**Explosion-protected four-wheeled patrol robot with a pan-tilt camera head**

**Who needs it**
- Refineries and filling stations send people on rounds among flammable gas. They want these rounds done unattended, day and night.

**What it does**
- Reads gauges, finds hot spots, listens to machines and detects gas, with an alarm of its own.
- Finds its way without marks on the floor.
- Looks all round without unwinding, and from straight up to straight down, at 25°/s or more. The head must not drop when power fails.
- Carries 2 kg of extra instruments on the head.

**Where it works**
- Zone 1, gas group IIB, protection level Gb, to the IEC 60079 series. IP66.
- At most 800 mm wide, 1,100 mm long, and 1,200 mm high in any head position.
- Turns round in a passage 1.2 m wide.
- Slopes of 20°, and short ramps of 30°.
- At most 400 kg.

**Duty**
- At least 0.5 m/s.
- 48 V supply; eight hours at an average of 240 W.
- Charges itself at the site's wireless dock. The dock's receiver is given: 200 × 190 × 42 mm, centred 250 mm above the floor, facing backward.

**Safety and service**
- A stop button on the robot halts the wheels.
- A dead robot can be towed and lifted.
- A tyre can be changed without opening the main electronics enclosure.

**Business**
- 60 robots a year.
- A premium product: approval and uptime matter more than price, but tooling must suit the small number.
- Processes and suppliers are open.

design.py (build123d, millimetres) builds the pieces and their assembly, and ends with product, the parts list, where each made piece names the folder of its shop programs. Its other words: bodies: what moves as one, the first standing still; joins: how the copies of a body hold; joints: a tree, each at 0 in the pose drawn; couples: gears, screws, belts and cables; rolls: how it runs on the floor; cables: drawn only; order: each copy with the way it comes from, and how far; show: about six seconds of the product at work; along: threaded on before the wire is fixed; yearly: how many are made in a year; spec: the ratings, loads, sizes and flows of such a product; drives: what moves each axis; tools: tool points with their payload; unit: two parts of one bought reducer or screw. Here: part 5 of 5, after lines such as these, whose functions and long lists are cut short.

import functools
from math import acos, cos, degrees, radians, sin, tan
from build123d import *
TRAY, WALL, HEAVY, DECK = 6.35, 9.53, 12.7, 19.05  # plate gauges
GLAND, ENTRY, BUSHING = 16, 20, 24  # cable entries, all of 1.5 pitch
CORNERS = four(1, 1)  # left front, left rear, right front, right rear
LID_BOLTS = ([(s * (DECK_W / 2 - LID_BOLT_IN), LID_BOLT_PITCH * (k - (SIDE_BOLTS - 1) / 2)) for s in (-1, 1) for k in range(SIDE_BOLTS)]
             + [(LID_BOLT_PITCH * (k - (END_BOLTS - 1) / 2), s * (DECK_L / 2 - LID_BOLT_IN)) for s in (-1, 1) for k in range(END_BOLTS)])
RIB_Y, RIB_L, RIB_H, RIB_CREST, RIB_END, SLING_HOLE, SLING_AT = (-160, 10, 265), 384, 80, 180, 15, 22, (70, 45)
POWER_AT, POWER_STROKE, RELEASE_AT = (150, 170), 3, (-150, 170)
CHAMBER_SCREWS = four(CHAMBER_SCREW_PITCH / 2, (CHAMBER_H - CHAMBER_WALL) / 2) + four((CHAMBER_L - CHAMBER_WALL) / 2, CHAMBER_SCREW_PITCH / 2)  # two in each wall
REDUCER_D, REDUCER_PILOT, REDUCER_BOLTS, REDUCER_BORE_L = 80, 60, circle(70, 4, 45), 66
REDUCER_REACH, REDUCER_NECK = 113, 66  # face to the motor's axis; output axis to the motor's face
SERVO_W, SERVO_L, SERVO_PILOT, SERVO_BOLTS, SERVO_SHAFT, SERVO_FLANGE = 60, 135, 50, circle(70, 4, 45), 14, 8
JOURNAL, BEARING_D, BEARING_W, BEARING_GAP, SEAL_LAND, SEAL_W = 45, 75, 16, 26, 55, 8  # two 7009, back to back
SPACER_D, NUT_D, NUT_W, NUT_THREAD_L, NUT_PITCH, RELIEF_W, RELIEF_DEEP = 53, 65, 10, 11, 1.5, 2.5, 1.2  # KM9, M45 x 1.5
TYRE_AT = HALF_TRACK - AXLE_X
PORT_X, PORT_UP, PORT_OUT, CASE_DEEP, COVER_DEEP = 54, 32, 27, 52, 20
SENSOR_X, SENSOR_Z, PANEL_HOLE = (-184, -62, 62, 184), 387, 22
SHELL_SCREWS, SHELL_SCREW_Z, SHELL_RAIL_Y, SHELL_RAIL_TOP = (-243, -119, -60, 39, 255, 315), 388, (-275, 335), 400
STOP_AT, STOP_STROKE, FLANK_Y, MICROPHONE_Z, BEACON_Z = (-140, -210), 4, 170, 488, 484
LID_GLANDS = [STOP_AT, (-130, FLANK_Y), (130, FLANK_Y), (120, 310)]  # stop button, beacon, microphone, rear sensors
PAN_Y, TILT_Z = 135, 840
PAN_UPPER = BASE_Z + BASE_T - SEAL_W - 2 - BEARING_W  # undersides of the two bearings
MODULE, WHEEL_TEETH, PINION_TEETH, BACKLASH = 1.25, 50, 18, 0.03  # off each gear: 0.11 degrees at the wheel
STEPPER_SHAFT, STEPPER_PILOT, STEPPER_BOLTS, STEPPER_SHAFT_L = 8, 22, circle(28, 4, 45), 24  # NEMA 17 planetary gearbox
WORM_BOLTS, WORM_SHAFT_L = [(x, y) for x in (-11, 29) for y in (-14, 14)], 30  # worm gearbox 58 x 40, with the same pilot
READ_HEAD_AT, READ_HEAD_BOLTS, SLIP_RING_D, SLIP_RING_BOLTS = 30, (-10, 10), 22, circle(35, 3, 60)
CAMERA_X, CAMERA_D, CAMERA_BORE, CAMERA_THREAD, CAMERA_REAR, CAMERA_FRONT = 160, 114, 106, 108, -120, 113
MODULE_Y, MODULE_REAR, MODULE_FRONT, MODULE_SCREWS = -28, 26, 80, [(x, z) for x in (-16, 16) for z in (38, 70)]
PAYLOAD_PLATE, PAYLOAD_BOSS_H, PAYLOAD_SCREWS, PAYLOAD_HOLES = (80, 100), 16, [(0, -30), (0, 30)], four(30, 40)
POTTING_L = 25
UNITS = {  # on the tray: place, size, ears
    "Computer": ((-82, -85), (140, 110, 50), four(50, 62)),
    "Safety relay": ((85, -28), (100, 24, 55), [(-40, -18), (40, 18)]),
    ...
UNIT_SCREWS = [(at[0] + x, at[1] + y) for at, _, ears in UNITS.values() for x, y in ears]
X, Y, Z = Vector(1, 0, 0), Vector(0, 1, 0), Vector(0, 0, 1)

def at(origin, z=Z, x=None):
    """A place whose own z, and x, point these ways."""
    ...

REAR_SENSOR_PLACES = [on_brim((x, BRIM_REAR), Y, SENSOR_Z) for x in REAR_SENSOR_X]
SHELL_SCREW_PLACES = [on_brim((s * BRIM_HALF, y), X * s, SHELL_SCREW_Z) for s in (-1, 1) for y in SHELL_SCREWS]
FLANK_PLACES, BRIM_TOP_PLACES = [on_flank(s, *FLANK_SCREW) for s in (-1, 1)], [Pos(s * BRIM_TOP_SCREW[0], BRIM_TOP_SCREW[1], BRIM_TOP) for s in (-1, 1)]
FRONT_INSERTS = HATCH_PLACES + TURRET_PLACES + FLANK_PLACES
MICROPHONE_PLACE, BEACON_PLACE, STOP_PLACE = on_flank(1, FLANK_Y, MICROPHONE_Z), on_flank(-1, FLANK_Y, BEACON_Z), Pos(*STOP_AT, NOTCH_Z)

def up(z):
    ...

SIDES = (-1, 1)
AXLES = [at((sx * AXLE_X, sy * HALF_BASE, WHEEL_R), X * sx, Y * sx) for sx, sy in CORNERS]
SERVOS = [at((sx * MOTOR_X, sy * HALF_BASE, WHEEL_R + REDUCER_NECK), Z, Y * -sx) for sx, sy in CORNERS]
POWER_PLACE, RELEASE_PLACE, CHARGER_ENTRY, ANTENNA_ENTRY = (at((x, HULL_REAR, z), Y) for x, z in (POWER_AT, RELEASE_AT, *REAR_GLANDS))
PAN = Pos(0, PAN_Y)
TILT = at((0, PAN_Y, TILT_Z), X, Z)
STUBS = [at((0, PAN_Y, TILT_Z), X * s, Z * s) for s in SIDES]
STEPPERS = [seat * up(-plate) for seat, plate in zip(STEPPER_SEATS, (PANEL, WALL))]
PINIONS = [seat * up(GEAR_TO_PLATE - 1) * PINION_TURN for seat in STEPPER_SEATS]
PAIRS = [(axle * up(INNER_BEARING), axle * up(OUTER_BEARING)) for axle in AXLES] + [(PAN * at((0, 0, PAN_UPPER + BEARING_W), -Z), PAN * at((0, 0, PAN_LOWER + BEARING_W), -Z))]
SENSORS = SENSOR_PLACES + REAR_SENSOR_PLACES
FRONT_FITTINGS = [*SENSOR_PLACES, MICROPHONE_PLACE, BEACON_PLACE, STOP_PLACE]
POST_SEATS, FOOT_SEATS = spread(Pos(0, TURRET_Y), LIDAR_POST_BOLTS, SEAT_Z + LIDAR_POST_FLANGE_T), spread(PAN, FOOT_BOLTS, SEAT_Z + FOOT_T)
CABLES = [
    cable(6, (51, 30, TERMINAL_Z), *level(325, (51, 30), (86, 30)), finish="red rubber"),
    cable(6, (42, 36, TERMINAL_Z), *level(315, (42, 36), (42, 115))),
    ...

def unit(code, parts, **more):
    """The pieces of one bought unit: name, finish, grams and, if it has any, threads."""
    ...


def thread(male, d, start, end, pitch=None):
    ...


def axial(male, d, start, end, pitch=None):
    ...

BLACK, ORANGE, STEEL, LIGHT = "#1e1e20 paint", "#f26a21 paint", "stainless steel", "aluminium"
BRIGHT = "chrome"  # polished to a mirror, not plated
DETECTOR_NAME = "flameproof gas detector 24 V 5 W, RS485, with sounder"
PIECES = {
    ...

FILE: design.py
    **{name: {"bought": f"two-part epoxy sealing compound for flameproof entries, {grams} g", "finish": "black plastic", "grams": grams}
       for name, grams in (("Lidar potting", 14), ("Spindle potting", 4.4), ("Shaft potting", 4.5), ("Lamp potting", 3))},
    **unit("flameproof line bushing M24 x 1.5, potted round four leads", [("Pedestal bushing", "brass", 70, axial(True, BUSHING, 0, POTTING_L - 6))]),
    **unit("flameproof barrier cable gland M16 x 1.5, for a cable of 5", [("Gland", "brass", 70, axial(True, GLAND, 0, -12))]),
    **unit("flameproof barrier cable gland M16 x 1.5, for an armoured cable of 6", [("Charger gland", "brass", 70, axial(True, GLAND, 0, -12))]),
    **unit("cable grommet for a hole of 32, NBR", [("Grommet", "black rubber", 4)], material="rubber NBR"),
    **unit("rubber sleeve 9.5 x 13.5 x 14, NBR", [("Slip ring sleeve", "black rubber", 1)], material="rubber NBR"),
    **unit("pipe clip for 16 mm tube, stainless", [("Conduit clip", STEEL, 10)]),
    **unit("spliced O-ring cord 3 mm, NBR", [("Lid seal", "black rubber", 20)], material="rubber NBR"),
    **unit("lip seal 55 x 75 x 8, NBR", [("Hub seal", "black rubber", 28)], material="rubber NBR"),
    **unit("lip seal 25 x 37 x 7, NBR", [("Tilt seal", "black rubber", 7)], material="rubber NBR"),
    **unit("lip seal 25 x 37 x 7 with dust lip, NBR", [("Shaft seal", "black rubber", 7)], material="rubber NBR"),
    **unit("parallel key DIN 6885 A 8 x 7 x 56", [("Axle key", "steel", 24)], material="steel C45"),
    **unit("parallel key DIN 6885 A 6 x 6 x 16", [("Gear key", "steel", 4)], material="steel C45"),
    **unit("circlip DIN 471 25 x 1.2", [("Circlip", "blackened steel", 2)], material="spring steel", flexible=True),
    **unit("self-locking bearing nut KM9, M45 x 1.5", [("Lock nut", "steel", 120, axial(False, JOURNAL, 0, NUT_W))]),
    **unit("lock nut M22 x 1.5", [("Panel nut", STEEL, 12, axial(False, PANEL_HOLE, 0, 5))]),
    **unit("lock nut M20 x 1.5", [("Antenna nut", STEEL, 11, axial(False, ENTRY, 0, 5))]),
    **unit("bonding insert M4, flanged", [("Shell insert", "brass", 1.5, axial(False, 4, 0, -7))], material="brass C360"),
    **unit("spacer 6 x 3.2 x 18", [("Board spacer", "white plastic", 0.5)], material="PA6"),
    **unit("spacer 6 x 3.2 x 11", [("Reflector spacer", "brass", 1.9)], material="brass C360"),
    **unit("insulating thermal pad 70 x 0.25, glass cloth and silicone, 2 W/m K, sold punched", [("Heat pad", "grey plastic", 2)]),
    **unit("LED collimator 20 mm, 25 degrees", [("Collimator", "clear", 2)], material="PC"),
    **unit("compression union M20 x 1.5 for 16 mm tube", [("Union", STEEL, 75, axial(True, ENTRY, 0, -10))]),
    **unit("flameproof stopping union M20 x 1.5 for 16 mm tube, potted round a cable of 5", [("Stopping union", STEEL, 85, axial(True, ENTRY, 0, -10))]),
    **unit("conduit end gland for 16 mm tube", [("Conduit gland", "black plastic", 6)]),
    **unit("potted line bushing M24 x 1.5 with terminals, 4 x 1.5 mm2", [("Line bushing", "brass", 110, axial(True, BUSHING, 0, -18))]),
    **unit("solid tyre 284 x 90 for a ribbed rim of 196, conductive", [("Tyre", "#232325 rubber", 3500)], material="rubber NR"),
    **unit("right-angle planetary reducer, size 80, 80:1, 160 N m", [
        ("Reducer case", LIGHT, 3700, *[thread(False, 6, (*p, 0), (*p, -14)) for p in REDUCER_BOLTS], *[thread(False, 5, (x, REDUCER_NECK, y - REDUCER_REACH), (x, REDUCER_NECK - 12, y - REDUCER_REACH)) for x, y in SERVO_BOLTS]),
        ("Reducer output", "steel", 900), ("Reducer input", "steel", 200)]),
    **unit("servo motor 48 V 400 W 3000 rpm, 1.27 N m, with 24 V brake of 2 N m and encoder", [("Servo case", "black paint", 1620), ("Servo rotor", "steel", 180)]),
    **unit("stepper motor NEMA 17, 24 V 1.2 A, with planetary gearbox 51:1, 4 N m, 15 arcmin", [
        ("Stepper case", "black paint", 560, *[thread(False, 3, (*p, 0), (*p, -7)) for p in STEPPER_BOLTS]), ("Stepper output", "steel", 16)]),
    **unit("stepper motor NEMA 17, 24 V 2 A, 3 mH, holding 59 N cm, with self-locking worm gearbox 50:1, 4 N m", [
        ("Worm motor case", "black paint", 620, *[thread(False, 4, (*p, 0), (*p, -9)) for p in WORM_BOLTS]), ("Worm motor output", "steel", 16)]),
    **unit("capsule slip ring for Ethernet and power, 18 ways, 2 A each", [("Slip ring case", "black plastic", 30), ("Slip ring rotor", "black plastic", 12)]),
    **unit("magnetic encoder ring 44 x 58, absolute", [("Encoder ring", "dark grey plastic", 12)]),
    **unit("magnetic encoder read head 5 V, 17 bit", [("Read head", "black plastic", 6, *[thread(False, 3, (x, 0, 0), (x, 0, 6.5)) for x in READ_HEAD_BOLTS])]),
    **unit("LiFePO4 battery 48 V 60 Ah with BMS protection, thermistor, remote switch input, 60 A and 10 A fuses, and a charge inlet with diode and 15 A fuse", [("Battery", "#28508c paint", 31000)]),
    **unit("DC-DC converter 48 V to 24 V, 10 A", [("Converter", LIGHT, 900)]),
    **unit("servo driver 48 V, 10 A, 24 A peak, CAN, with brake output and release input", [("Servo driver", "dark grey paint", 480)]),
    **unit("passively cooled computer 24 V 35 W with CAN, RS485, Ethernet, two 24 V outputs and a balanced audio input", [("Computer", LIGHT, 1300)]),
    **unit("safety relay 24 V, two channels", [("Safety relay", "yellow plastic", 190)]),
    **unit("inertial sensor 5 V", [("Inertial sensor", "red paint", 60)]),
    **unit("Wi-Fi and 5G router with switch, 12 V 8 W", [("Router", "dark grey paint", 280)]),
    **unit("DC contactor 100 A, coil 24 V", [("Contactor", "black plastic", 350)]),
    **unit("fused distribution block 48 V, 4 x 25 A", [("Bus block", "grey plastic", 220)]),
    **unit("intrinsic-safety barrier module with terminals, 24 V 3 W, 4 channels", [("Barrier", "blue plastic", 170)]),
    **unit("wireless charging receiver 48 V 500 W, potted", [("Charging receiver", "black plastic", 3800)]),
    **unit("flameproof omnidirectional antenna 2.4 and 5 GHz", [("Antenna", "#2c2c2e paint", 620, axial(True, ENTRY, 0, -20))]),
    **unit(DETECTOR_NAME, [("Detector case", "#1c3a7c paint", 750, thread(False, ENTRY, (-PORT_X, PORT_UP, PORT_OUT), (12 - PORT_X, PORT_UP, PORT_OUT))), ("Detector cover", "#1c3a7c paint", 200),
                           ("Detector face", "black plastic", 40), ("Detector display", "#22e4ea plastic", 10), ("Detector key", "#f0a830 plastic", 1), ("Detector board", "green plastic", 40),
                           ("Detector light", "white plastic", 0.1), ("Detector face screw", STEEL, 0.15),
                           ("Detector sensor", STEEL, 280), ("Detector alarm", STEEL, 260), ("Detector alarm dome", "#d81820 plastic", 10)]),
    **unit("ultrasonic sensor M22, 24 V 0.2 W, intrinsically safe", [("Brim sensor", STEEL, 60, axial(True, PANEL_HOLE, 0, -24)), ("Brim sensor face", "white plastic", 2)]),
    **unit("flameproof microphone 24 V 0.3 W, balanced line output", [("Microphone", BRIGHT, 900, axial(True, PANEL_HOLE, 0, -14))]),
    **unit("flameproof beacon with sounder 24 V 3 W", [("Beacon", STEEL, 450, axial(True, PANEL_HOLE, 0, -14)), ("Beacon dome", "#7c1018 plastic", 25)]),
    **unit("flameproof emergency stop switch, 2 NC, 24 V 2 A", [("Stop switch", "black plastic", 110, axial(True, PANEL_HOLE, 0, -40)), ("Stop button", STEEL, 60)]),
    **unit("flameproof latching push switch M24 x 1.5, 48 V 1 A", [("Power switch", STEEL, 140, axial(True, BUSHING, 0, -24)), ("Power button", "green plastic", 4)]),
    **unit("flameproof socket M24 x 1.5 with screw cap, 24 V 2 A", [("Release socket", STEEL, 150, axial(True, BUSHING, 0, -24))]),
    **unit("lidar, 16 lines, 12 V 9 W", [("Lidar", "black paint", 450)]),
    **unit("toughened glass tube 120 x 110 x 71, bore and ends ground", [("Lidar glass", "#202226 glass", 320)], material="glass"),
    **unit("germanium window 80 x 8", [("Germanium window", "#101012 glass", 214)], material="glass"),
    **unit("toughened coated glass 80 x 8", [("Zoom window", "#2a2a2c glass", 100)], material="glass"),
    **unit("toughened glass 80 x 8", [("Lamp glass", "clear", 100)], material="glass"),
    **{name: {"bought": code, "finish": "black paint", "grams": grams, "threads": [thread(False, 3, (x, MODULE_Y, z), (x, MODULE_Y + 6, z)) for x, z in MODULE_SCREWS]}
       for name, code, grams in (("Thermal camera", "thermal camera 384 x 288, 12 V 3 W", 260), ("Zoom camera", "block camera 1080p, 30 x zoom, 12 V 5 W", 340))},
}


def some(name, *numbers):
    return [f"{name}-{n}" for n in numbers]


def every(name, count):
    return some(name, *range(1, count + 1))


def share(name, k, count):
    """The copies that belong to the kth of several like assemblies."""
    return some(name, *range(k * count + 1, (k + 1) * count + 1))


def kth(k, *names):
    return [f"{name}-{k + 1}" for name in names]


def one(*names):
    return kth(0, *names)


def rings(size, k):
    return kth(k, f"{size} inner ring", f"{size} outer ring")


def pair(k, ring):
    """The like rings of both bearings in a hub, or (4) in the pan base."""
    return some(f"7009 {ring} ring", k + 1, k + 1 + len(PAIRS))


WHEELS = ("left front", "left rear", "right front", "right rear")
CAMERA_TUBES, CAMERA_FACES = one("Left camera tube", "Right camera tube"), one("Thermal face", "Zoom face")
WINDOWS, CAMERA_MODULES = one("Germanium window", "Zoom window"), one("Thermal camera", "Zoom camera")
DETECTOR_PARTS = one("Detector case", "Detector cover", "Detector face", "Detector display", "Detector board", "Detector sensor", "Detector alarm", "Detector alarm dome") + [
    *every("Detector key", 3), *every("Detector light", 3), *every("Detector face screw", 2)]
HEAD_MOTORS = one("Stepper case", "Stepper output"), one("Worm motor case", "Worm motor output")
WHEEL_RATIO, HEAD_RATIO = 80, WHEEL_TEETH / PINION_TEETH


def gearing(k):
    """What turns with the wheel of the pan (0) or the tilt (1)."""
    return kth(k, "Gear wheel", "Gear key", "Gear set screw", "Encoder ring")


def pod(k):
    return [CAMERA_TUBES[k], CAMERA_FACES[k], WINDOWS[k], CAMERA_MODULES[k],
            *kth(k, "Camera neck", "Neck set screw", "Lamp socket", "Window gasket", "Window sleeve", "Camera back", "Camera tray", "Sunshade", "Lamp hood", "Lamp cup", "Lamp post", "LED carrier",
                 "Carrier screw", "Heat pad", "Lamp board", "Lamp reflector", "Lamp glass", "Lamp bezel", "Bezel O-ring", "Lamp post O-ring", "Lamp set screw", "Neck O-ring", "Circlip", "6805 inner ring",
                 "Shaft potting", "Lamp potting", "Bezel lock screw", "Pressure ring"), *kth(k + 2, "Window gasket"),
            *[c for name, count in (("Shade spacer", 2), ("Hood spacer", 2), ("Shade screw", 2), ("Hood screw", 2), ("Window screw", 4), ("Camera O-ring", 2), ("Camera tray screw", 2),
                                    ("Cover lock screw", 2), ("Module screw", 4), ("Collimator", 6), ("Reflector spacer", 3), ("Lamp board screw", 3)) for c in share(name, k, count)]]


BODIES = {
    "hull": one("Floor"),
    **{f"{wheel} wheel": [*kth(k, "Axle shaft", "Axle key", "6005 inner ring", "Reducer output", "Hub seal", "Wheel hub", "Drive cone", "Cone O-ring", "Axle cap", "Axle cap screw", "Rim", "Tyre"),
                          *kth(k, "Cap O-ring", "Cap screw O-ring"), *kth(k + 2, "6805 inner ring", "Circlip"), *pair(k, "outer"),
                          *share("Wheel washer", k, 6), *share("Wheel bolt", k, 6)] for k, wheel in enumerate(WHEELS)},
    **{f"{wheel} rotor": kth(k, "Servo rotor", "Reducer input") for k, wheel in enumerate(WHEELS)},
    "column": [*one("Column foot", "Column tube", "Column cap", "Column O-ring", "Pan spindle", "Spindle O-ring", "Tilt bracket", "6808 outer ring", "Board deck", "Slip ring rotor", "Slip ring sleeve",
                    "Worm motor case", "Spindle potting"), *gearing(0), *pair(4, "inner"), *kth(4, "Bearing spacer", "Lock nut", "Cover lock screw"), *kth(1, "Axis board", "Read head"),
               *every("Spindle screw", 4), *every("Bracket pin", 2), *every("Tilt stub", 2), *every("Bracket screw", 2), *every("6805 outer ring", 2), *every("Tilt seal", 2),
               *share("Board spacer", 2, 4), *share("Board screw", 2, 4), *every("Tilt read head screw", 2), *every("Worm motor screw", 4)],
    "pods": [*one("Tilt shaft", "Guard grid", "6808 inner ring", "Stop screw", "Payload plate"), *every("Payload boss", 2), *every("Payload screw", 2), *gearing(1), *pod(0), *pod(1)],
    **{f"{axis} pinion": [*kth(k, "Pinion", "Pinion set screw"), HEAD_MOTORS[k][1]] for k, axis in enumerate(("pan", "tilt"))},
    "stop button": one("Stop button"),
    "power button": one("Power button"),
}


def joined(how, first, others):
    return [[first, other, how] for other in others]


def paired(how, firsts, seconds):
    return [[a, b, how] for a, b in zip(firsts, seconds)]


JOINS = [
    # MAG fillet welds, continuous on the hull
    *joined("weld", "Floor-1", [*every("Side plate", 2), *one("Nose plate", "Tail plate"), *every("Bulkhead", 2), *every("Boss", 10)]),
    *[join for k in range(2) for join in joined("weld", f"Side plate-{k + 1}", [*one("Nose plate", "Tail plate", "Hull flange"), *every("Bulkhead", 2), *share("Axle pad", k, 2),
                                                                                 *kth(k, "Terminal chamber"), *kth(6 + k, "Front boss"), *some("Boss", *range(11 + 3 * k, 14 + 3 * k))])],
    *joined("weld", "Nose plate-1", every("Front boss", 6)), *joined("weld", "Tail plate-1", every("Charger rib", 2)),
    *joined("weld", "Hull flange-1", [*one("Nose plate", "Tail plate", "Antenna lug"), *every("Charger rib", 2), *every("Lifting lug", 4)]),
    *paired("weld", every("Lifting lug", 4), every("Lug grip", 4)), *joined("weld", "Lid-1", every("Lid rib", len(RIB_Y))),
    *[join for k in range(2) for join in joined("weld", f"Fender rail-{k + 1}", share("Fender", k, 2))],
    # TIG welds on the head
    *joined("weld", "Pedestal tube-1", one("Pedestal foot", "Pedestal ring")), *joined("weld", "Column tube-1", ["Column foot-1", *every("Tilt stub", 2)]),
    *[join for k in range(2) for join in joined("weld", CAMERA_TUBES[k], [*kth(k, "Camera neck", "Lamp socket"), *share("Shade spacer", k, 2)])],
    *joined("weld", CAMERA_TUBES[1], every("Payload boss", 2)),
    *[join for k in range(2) for join in joined("weld", f"Lamp cup-{k + 1}", [*kth(k, "Lamp post"), *share("Hood spacer", k, 2)])],
    # the ring of each bearing on which the load goes round, seals, rubber parts, pins and clinch nuts
    *paired("press", every("Axle sleeve", 4), every("Shaft seal", 4)),
    *[join for rings_of in (every("6005 inner ring", 4), some("6805 inner ring", 3, 4, 5, 6)) for join in paired("press", every("Axle shaft", 4), rings_of)],
    *[join for k, housing in enumerate([*every("Wheel hub", 4), "Pan base-1"]) for join in joined("press", housing, [*pair(k, "outer"), *kth(k, "Hub seal")])],
    *paired("press", ["Tilt bracket-1", "Gear wheel-2"], one("6808 outer ring", "6808 inner ring")), *joined("press", "Column foot-1", every("Bracket pin", 2)),
    *joined("press", "Slip ring sleeve-1", one("Pan spindle", "Slip ring rotor")), *joined("press", "Electronics tray-1", one("Grommet")),
    *[join for name in ("6805 outer ring", "Tilt seal") for join in paired("press", every("Tilt stub", 2), every(name, 2))],
    *[join for k, rail in enumerate(one("Left shell rail", "Right shell rail")) for join in joined("press", rail, share("Clinch nut", k, len(SHELL_SCREWS)))],
    # the nuts of the unions and of the conduit's gland squeeze ferrules onto the tubes
    *joined("crimp", "Detector conduit-1", one("Union", "Stopping union")), *joined("crimp", "Riser conduit-1", ["Union-2", "Conduit gland-1"]),
    *paired("clamp", every("Conduit clip", 2), one("Detector conduit", "Riser conduit")),
    # every screw is set with medium thread-locker, and every fitting of the hull with thread sealant; only the axle caps' screws are listed
    *paired("glue", every("Axle shaft", 4), every("Axle cap screw", 4)),
    # cemented windows; bonded seal collars, guard grid and magnet rings; tyres, inserts and rating plate are bonded with conductive adhesive, which earths them
    *paired("glue", CAMERA_FACES, WINDOWS), *paired("glue", every("Lamp bezel", 2), every("Lamp glass", 2)), *joined("glue", "Lidar glass-1", one("Lidar ring", "Lidar cap")),
    *paired("glue", every("Rim", 4), every("Tyre", 4)), *paired("glue", every("Axle sleeve", 4), every("Seal collar", 4)), *joined("glue", "Thermal face-1", one("Guard grid")),
    *joined("glue", "Front shell-1", every("Shell insert", 8)), *joined("glue", "Rear shell-1", one("Rating plate") + some("Shell insert", 9, 10)),
    *paired("glue", every("Gear wheel", 2), every("Encoder ring", 2)),
    # the compound in the passages between the rooms
    *paired("glue", one("Lidar post", "Pan spindle") + every("Lamp post", 2), one("Lidar potting", "Spindle potting") + every("Lamp potting", 2)), *joined("glue", "Tilt shaft-1", every("Shaft potting", 2)),
]


def hinge(name, on, moves, place, **more):
    return {"name": name, "type": "hinge", "on": on, "moves": moves, "at": list(place.position), "axis": list(place.z_axis.direction), **more}


JOINTS = [
    *[hinge(f"{wheel} wheel", "hull", f"{wheel} wheel", at((axle * up(TYRE_AT)).position, X)) for wheel, axle in zip(WHEELS, AXLES)],
    *[hinge(f"{wheel} rotor", "hull", f"{wheel} rotor", servo) for wheel, servo in zip(WHEELS, SERVOS)],
    hinge("pan", "hull", "column", PAN * up(PAN_UPPER)),
    hinge("tilt", "column", "pods", TILT, range=[-90, 90]),
    hinge("pan pinion", "hull", "pan pinion", STEPPERS[0]),
    hinge("tilt pinion", "column", "tilt pinion", STEPPERS[1]),
    {**hinge("stop button", "hull", "stop button", STOP_PLACE * up(16), range=[-STOP_STROKE, 0], holds_by=one("Stop switch", "Stop button")), "type": "slide"},
    {**hinge("power button", "hull", "power button", POWER_PLACE * up(11), range=[-POWER_STROKE, 0], holds_by=one("Power switch", "Power button")), "type": "slide"},
]


# ---------------------------------------------------------------- order of assembly
def put(copies, way=Z, travel=120):
    return {"put": list(copies), "from": list(Vector(way)), "travel": travel}


def group(name, first, *steps):
    return {"group": name, "steps": [{"put": list(first)}, *steps]}


def along(copies, places, travel=40):
    """Each copy comes along the z of its own place."""
    return [put([copy], place.z_axis.direction, travel) for copy, place in zip(copies, places)]


def moved(copies, *moves):
    return {"put": list(copies), "path": [list(move) for move in moves]}


def poured(copies):
    return {"put": list(copies), "in_place": "poured"}


def hull_steps():
    """Each side plate has its pads welded on before it meets the rest. Flange and pads are machined after the last seam and the stress relief."""
    yield {"put": one("Floor")}
    yield from (group(f"side {k + 1}", kth(k, "Side plate"), put(share("Axle pad", k, 2), X * side)) for k, side in enumerate(SIDES))
    yield from (put(every("Boss", 10)), put(["@side 1", "@side 2"]), put(one("Nose plate"), -Y), put(one("Tail plate"), Y), put(every("Bulkhead", 2), Z, 300), put(one("Hull flange")))
    for k, side in enumerate(SIDES):
        yield put([*kth(k, "Terminal chamber"), *kth(6 + k, "Front boss"), *some("Boss", *range(11 + 3 * k, 14 + 3 * k)), *share("Lifting lug", k, 2)], X * side)
        yield put(share("Lug grip", k, 2), X * side)
    yield from (put(every("Front boss", 6), -Y), put(every("Charger rib", 2) + one("Antenna lug"), Y))


def axle_steps(k):
    side, wheel = CORNERS[k][0], WHEELS[k]
    out = X * side
    yield group(f"{wheel} drive", kth(k, "Reducer case", "Reducer output", "Reducer input"), put(kth(k, "Servo case", "Servo rotor")), put(share("Servo screw", k, 4), Z, 160))
    yield from (moved([f"@{wheel} drive"], out * -18, Z * 300), put(share("Reducer screw", k, 4), out, 200))
    yield group(f"{wheel} cartridge", kth(k, "Axle sleeve"), put(kth(k, "Seal collar"), out), put(kth(k, "Axle shaft"), -out, 240), put(rings(6005, k), -out), put(kth(k + 2, "Circlip"), -out),
                put(rings(6805, k + 2), out), put(kth(k, "Shaft seal"), out), put(kth(k, "Axle key"), Y * side, 80), put(kth(k, "Sleeve O-ring"), -out))
    yield from (put([f"@{wheel} cartridge"], out, 240), put(share("Sleeve bolt", k, 4), out, 160))
    yield group(f"{wheel} hub", kth(k, "Wheel hub"), put(rings(7009, k), -out), put(kth(k, "Hub seal"), -out))
    yield group(f"{wheel} cone", kth(k, "Drive cone"), put(kth(k, "Cone O-ring"), -out))
    yield group(f"{wheel} cap", kth(k, "Axle cap"), put(kth(k, "Cap O-ring", "Cap screw O-ring"), -out))
    for copies in ([f"@{wheel} hub"], kth(k, "Bearing spacer"), rings(7009, k + len(PAIRS)), kth(k, "Lock nut"), [f"@{wheel} cone"], [f"@{wheel} cap"], kth(k, "Axle cap screw")):
        yield put(copies, out, 140)


def electrics_steps():
    yield from (put(one("Battery", "Converter"), Z, 300), put(every("Foot screw", 6), Z, 300))  # with a key 300 long
    yield group("drivers", one("Driver plate"), put(every("Servo driver", 4)), put(every("Driver screw", 8), Z, 160))
    yield from (moved(["@drivers"], Z * 85, Y * -12.5, Z * 215), put(every("Driver plate screw", 4), Z, 300))
    yield group("tray", one("Electronics tray"), put(one("Grommet")), put(one(*UNITS)), put(every("Unit screw", len(UNIT_SCREWS))), put(every("Board spacer", 8)), put(one("Power board", "Axis board")), put(every("Board screw", 8)))
    yield from (put(["@tray"]), put(every("Tray screw", 6)))
    for k, side in enumerate(SIDES):
        yield from (put(kth(k, "Line bushing"), X * side, 180), moved(kth(k, "Union"), Y * -40, X * side * 180))
        yield from (put(copies, X * side, 140) for copies in (kth(k, "Chamber gasket"), kth(k, "Chamber cover"), share("Chamber screw", k, len(CHAMBER_SCREWS))))
    yield from (put(["Gland-5", *one("Charger gland", "Release socket")], Y), put(one("Power switch", "Power button"), Y), put(one("Charging receiver"), Y), put(every("Charger screw", 4), Y))
    yield from (put(one("Antenna")), put(one("Antenna nut"), -Z, 40))


def outside_steps():
    yield from (put(copies, -Y) for copies in (one("Front plate"), every("Front screw", 6), one("Detector plate"), every("Detector plate screw", 4)))
    for k, conduit in enumerate(one("Detector conduit", "Riser conduit")):
        yield group(f"conduit {k + 1}", [conduit], put(kth(k, "Conduit clip"), Y, 300))
        yield from (put([f"@conduit {k + 1}"], -Y, 420), put(kth(k, "Clip screw"), X * SIDES[k], 160))
    yield put(one("Conduit gland"))
    yield group("detector", DETECTOR_PARTS, put(one("Stopping union"), -X))
    yield from (moved(["@detector"], X * 20, Y * -60), put(every("Detector screw", 2), -Y))
    for k, side in enumerate(SIDES):
        yield group(f"fenders {k + 1}", kth(k, "Fender rail"), put(share("Fender", k, 2), X * side))
        yield from (put([f"@fenders {k + 1}"], X * side, 160), put(share("Fender screw", k, 3), X * side, 160))
    for k, wheel in enumerate(WHEELS):
        out = X * CORNERS[k][0]
        yield group(f"{wheel} tyre", kth(k, "Rim"), put(kth(k, "Tyre"), out))
        yield from (put([f"@{wheel} tyre"], out), put(share("Wheel washer", k, 6), out), put(share("Wheel bolt", k, 6), out))


def deck_steps():
    yield group("lid", one("Lid"), put(every("Lid rib", len(RIB_Y))), put(one("Lid seal"), -Z), put(every("Gland", len(LID_GLANDS))))
    yield from (put(["@lid"], Z, 520), put(every("Lid bolt", len(LID_BOLTS))))
    yield group("post", one("Lidar post"), poured(one("Lidar potting")), put(one("Post O-ring"), -Z), put(one("Lidar O-ring")))
    yield group("pedestal", one("Pedestal foot"), put(one("Pedestal tube")), put(one("Pedestal ring")), put(one("Pedestal bushing"), -Z), put(one("Pedestal O-ring"), -Z))
    yield from (put(["@post", "@pedestal"], Z, 300), put(every("Sealing washer", len(POST_SEATS + FOOT_SEATS)), Z, 300),
                put(every("Lidar post screw", len(POST_SEATS)) + every("Pedestal screw", len(FOOT_SEATS)), Z, 300))
    yield group("lidar base", one("Lidar base"), put(one("Glass O-ring")))
    yield group("lidar hood", one("Lidar ring"), put(every("Lidar pillar", 3)), put(one("Lidar glass")), put(one("Lidar cap")), put(every("Lidar tie", 3), -Z))
    yield from (put(copies) for copies in (["@lidar base"], every("Lidar base screw", 4), one("Lidar"), every("Lidar screw", 4), ["@lidar hood"]))
    yield from (moved(some("Lidar ring screw", *numbers), Z * -30, X * side * 360) for side, numbers in zip(SIDES, ((3, 4, 5), (1, 2, 6))))
    count = len(SHELL_SCREWS)
    for k, rail in enumerate(one("Left shell rail", "Right shell rail")):
        yield group(f"rail {k + 1}", [rail], put(share("Clinch nut", k, count), -SHELL_SCREW_PLACES[k * count].z_axis.direction))
    yield from (put(["@rail 1", "@rail 2"]), put(every("Shell rail screw", 8)))
    sensors, nuts, inserts = [kth(k, "Brim sensor", "Brim sensor face") for k in range(len(SENSORS))], every("Panel nut", 13), every("Shell insert", 10)
    fittings = sensors[:6] + [one("Microphone"), one("Beacon", "Beacon dome"), one("Stop switch", "Stop button")]
    inward = lambda places: [place * at((0, 0, 0), -Z) for place in places]
    fitted = lambda units, places: [put(copies, place.z_axis.direction, 80) for copies, place in zip(units, places)]
    yield group("front shell", one("Front shell"), *along(inserts[:8], inward(FRONT_INSERTS), 20), *fitted(fittings, FRONT_FITTINGS), *along(nuts[:9], inward(FRONT_FITTINGS), 42))
    yield group("rear shell", one("Rear shell"), *along(inserts[8:], inward(BRIM_TOP_PLACES), 20), *fitted(sensors[6:], REAR_SENSOR_PLACES), *along(nuts[9:], inward(REAR_SENSOR_PLACES), 42))
    yield from (put(["@front shell"], Z, 300), put(["@rear shell"], Z, 300), put(one("Rating plate"), X), *along(every("Shell screw", 2 * count), SHELL_SCREW_PLACES))
    yield moved(one("Hatch"), Vector(0, -165, 1), Z * 120)
    yield from (put(one("Turret cover"), Z, 240), *along(every("Cover screw", 10), FRONT_INSERTS + BRIM_TOP_PLACES))


def motor_steps(k, way):
    """Fits a geared motor, its pinion and a read head to a plate whose gear side looks this way."""
    return [put(HEAD_MOTORS[k], -way), put(every(("Stepper screw", "Worm motor screw")[k], 4), way), put(kth(k, "Pinion"), way),
            put(kth(k, "Pinion set screw"), PINIONS[k].x_axis.direction, 20), put(kth(k, "Read head"), way), put(every(("Read head screw", "Tilt read head screw")[k], 2), -way)]


def pod_steps(k):
    """What is built of a pod on the bench. Housing and lamp stay open until they are on the head, and wired."""
    side, ahead = SIDES[k], -Y
    yield group(f"face {k + 1}", [CAMERA_FACES[k]], *[put(one("Guard grid"), ahead)][k:],
                *[put(copies, Y) for copies in ([WINDOWS[k]], kth(k, "Window gasket"), kth(k, "Window sleeve"), share("Window screw", k, 4), [f"Camera O-ring-{2 * k + 1}"])])
    yield group(f"back {k + 1}", kth(k, "Camera back"), put([f"Camera O-ring-{2 * k + 2}"], ahead))
    yield group(f"camera {k + 1}", kth(k, "Camera tray"), put([CAMERA_MODULES[k]]), put(share("Module screw", k, 4), -Z))
    yield group(f"housing {k + 1}", [CAMERA_TUBES[k]], put(kth(k, "Camera neck"), X * -side), put(kth(k, "Lamp socket") + share("Shade spacer", k, 2)),
                *[put(every("Payload boss", 2), -Z)][1 - k:])
    yield group(f"bezel {k + 1}", kth(k, "Lamp bezel"), put(kth(k, "Bezel O-ring"), Y), put(kth(k, "Lamp glass"), Y), put(kth(k + 2, "Window gasket"), Y), put(kth(k, "Pressure ring"), Y))
    yield group(f"lamp {k + 1}", kth(k, "Lamp cup"), put(kth(k, "Lamp post"), -Z), put(share("Hood spacer", k, 2)), put(kth(k, "Lamp post O-ring"), -Z))


def wired_pod_steps(k):
    """Each lead is plugged as its camera or board goes in; the covers come last."""
    ahead = -Y
    yield from (put([f"@housing {k + 1}"], X * SIDES[k]), put(kth(k, "Neck set screw"), Y, 160), put(kth(k, "Sunshade")), put(share("Shade screw", k, 2)), put([f"@lamp {k + 1}"]),
                poured(kth(k, "Lamp potting")))
    yield from (put(copies, ahead, 180) for copies in (
        kth(k, "Lamp set screw"), [f"@camera {k + 1}"], share("Camera tray screw", k, 2), kth(k, "LED carrier"), kth(k, "Carrier screw"), kth(k, "Heat pad"), kth(k, "Lamp board"),
        share("Collimator", k, 6) + share("Reflector spacer", k, 3), kth(k, "Lamp reflector"), share("Lamp board screw", k, 3), [f"@bezel {k + 1}"], [f"@face {k + 1}"]))
    yield from (put(kth(k, "Bezel lock screw")), put(kth(k, "Lamp hood"), ahead, 180), put(share("Hood screw", k, 2)), put([f"@back {k + 1}"], Y), put(share("Cover lock screw", k, 2), -Z))
    if k:  # the zoom camera's pod
        yield from (put(one("Payload plate"), -Z), put(every("Payload screw", 2), -Z))


def head_steps():
    yield group("spindle", one("Pan spindle"), put(one("Spindle O-ring"), -Z, 160))
    yield group("pan base", one("Pan base"), put(rings(7009, 4)), put(["Hub seal-5"]), put(one("Pan base O-ring"), -Z))
    yield group("pan drive", one("Pan plate"), put(one("Slip ring case", "Slip ring rotor")), put(every("Slip ring screw", 2)), put(one("Slip ring sleeve")), *motor_steps(0, Z), put(every("Pan pillar", 4)))
    yield group("tilt wheel", ["Gear wheel-2"], put(["Encoder ring-2"], -X), put(one("Stop screw"), X))
    yield group("tilt drive", one("Tilt bracket"), put(rings(6808, 0), X), *motor_steps(1, X), put(["@tilt wheel"], X))
    yield group("deck", one("Board deck"), put(share("Board spacer", 2, 4)))
    yield group("cap", one("Column cap"), put(one("Column O-ring"), -Z))
    for k in range(2):
        yield from pod_steps(k)
    yield group("column", one("Column tube"), *along(every("Tilt stub", 2), STUBS, 60))
    yield group("head", one("Column foot"), put(every("Bracket pin", 2)), put(["@column"]), put(["@spindle"], Z, 460), put(every("Spindle screw", 4), Z, 320),
                *[put(copies, -Z) for copies in (["@pan base"], ["Bearing spacer-5"], rings(7009, 4 + len(PAIRS)), ["Lock nut-5"])], put(["Gear key-1"], X, 100),
                put(["Gear wheel-1"], -Z), put(["Gear set screw-1"], X, 100), put(["Encoder ring-1"], -Z), put(["@pan drive"], -Z), put(every("Pillar screw", 4), -Z, 160),
                poured(one("Spindle potting")), put(["@tilt drive"], Z, 320), put(one("Tilt shaft"), -X, 300), moved(["Gear key-2"], X * -24, Z * 160), put(["Gear set screw-2"], Z, 160),
                *[put(copies, X * side) for k, side in enumerate(SIDES) for copies in (rings(6805, k), kth(k, "Circlip"), kth(k, "Tilt seal"), kth(k, "Neck O-ring"))],
                *[put(copies) for copies in (["@deck"], every("Bracket screw", 2), ["Axis board-2"], share("Board screw", 2, 4))],
                poured(every("Shaft potting", 2)), *[step for k in range(2) for step in wired_pod_steps(k)], put(["@cap"]), put(["Cover lock screw-5"], Y))
    yield from (put(["@head"], Z, 260), put(every("Pan base screw", 6), Z, 400))


ORDER = [*hull_steps(), *[step for k in range(4) for step in axle_steps(k)], *electrics_steps(), *outside_steps(), *deck_steps(), *head_steps()]


product = {
    "name": "Flameproof patrol robot",
    "yearly": 60,
    "pieces": PIECES,
    "bodies": BODIES,
    "joins": JOINS,
    "joints": JOINTS,
    "couples": [
        *[{"follows": f"{wheel} rotor", "drive": f"{wheel} wheel", "ratio": WHEEL_RATIO * CORNERS[k][0], "between": kth(k, "Reducer input", "Reducer output"), "unit": True} for k, wheel in enumerate(WHEELS)],
        *[{"follows": f"{axis} pinion", "drive": axis, "ratio": -HEAD_RATIO, "between": kth(k, "Pinion", "Gear wheel")} for k, axis in enumerate(("pan", "tilt"))],
    ],
    "drives": [
        *[{"joint": f"{wheel} wheel", "by": kth(k, "Servo case", "Servo rotor"), "rated": 91, "peak": 160, "speed": 225, "brake": True} for k, wheel in enumerate(WHEELS)],
        # each gearbox's 4 N m, 6 at the peak, x 50 / 18 x 0.95; without current the worm holds the tilt, and the motor's detent the pan
        *[{"joint": axis, "by": HEAD_MOTORS[k], "rated": 10.5, "peak": 15.8, "speed": speed} for k, (axis, speed) in enumerate((("pan", 30), ("tilt", 40)))],
    ],
    "tools": [{"on": "Payload plate-1", "at": [CAMERA_X, PAN_Y, TILT_Z - CAMERA_D / 2 - PAYLOAD_BOSS_H - TRAY], "payload_kg": 2}],
    "rolls": {"along": [0, -1, 0], "wheels": [[f"{wheel} wheel", f"Tyre-{k + 1}"] for k, wheel in enumerate(WHEELS)]},
    "cables": CABLES,
    "order": ORDER,
    "show": [
        {"move": {"roll": 500}, "seconds": 1.5},
        {"move": {"pan": -60, "tilt": -40}, "seconds": 1.5},
        {"light": True, "seconds": 0.5},
        {"move": {"pan": 130, "tilt": 55}, "seconds": 2.5},
        {"move": {"roll": 900, "pan": 0, "tilt": 0}, "seconds": 2},
    ],
    "spec": {"grams": 354000, "size": [700, 985, 1030], "volts": 48, "watts": 240, "ip": 66, "run_hours": 8},
}
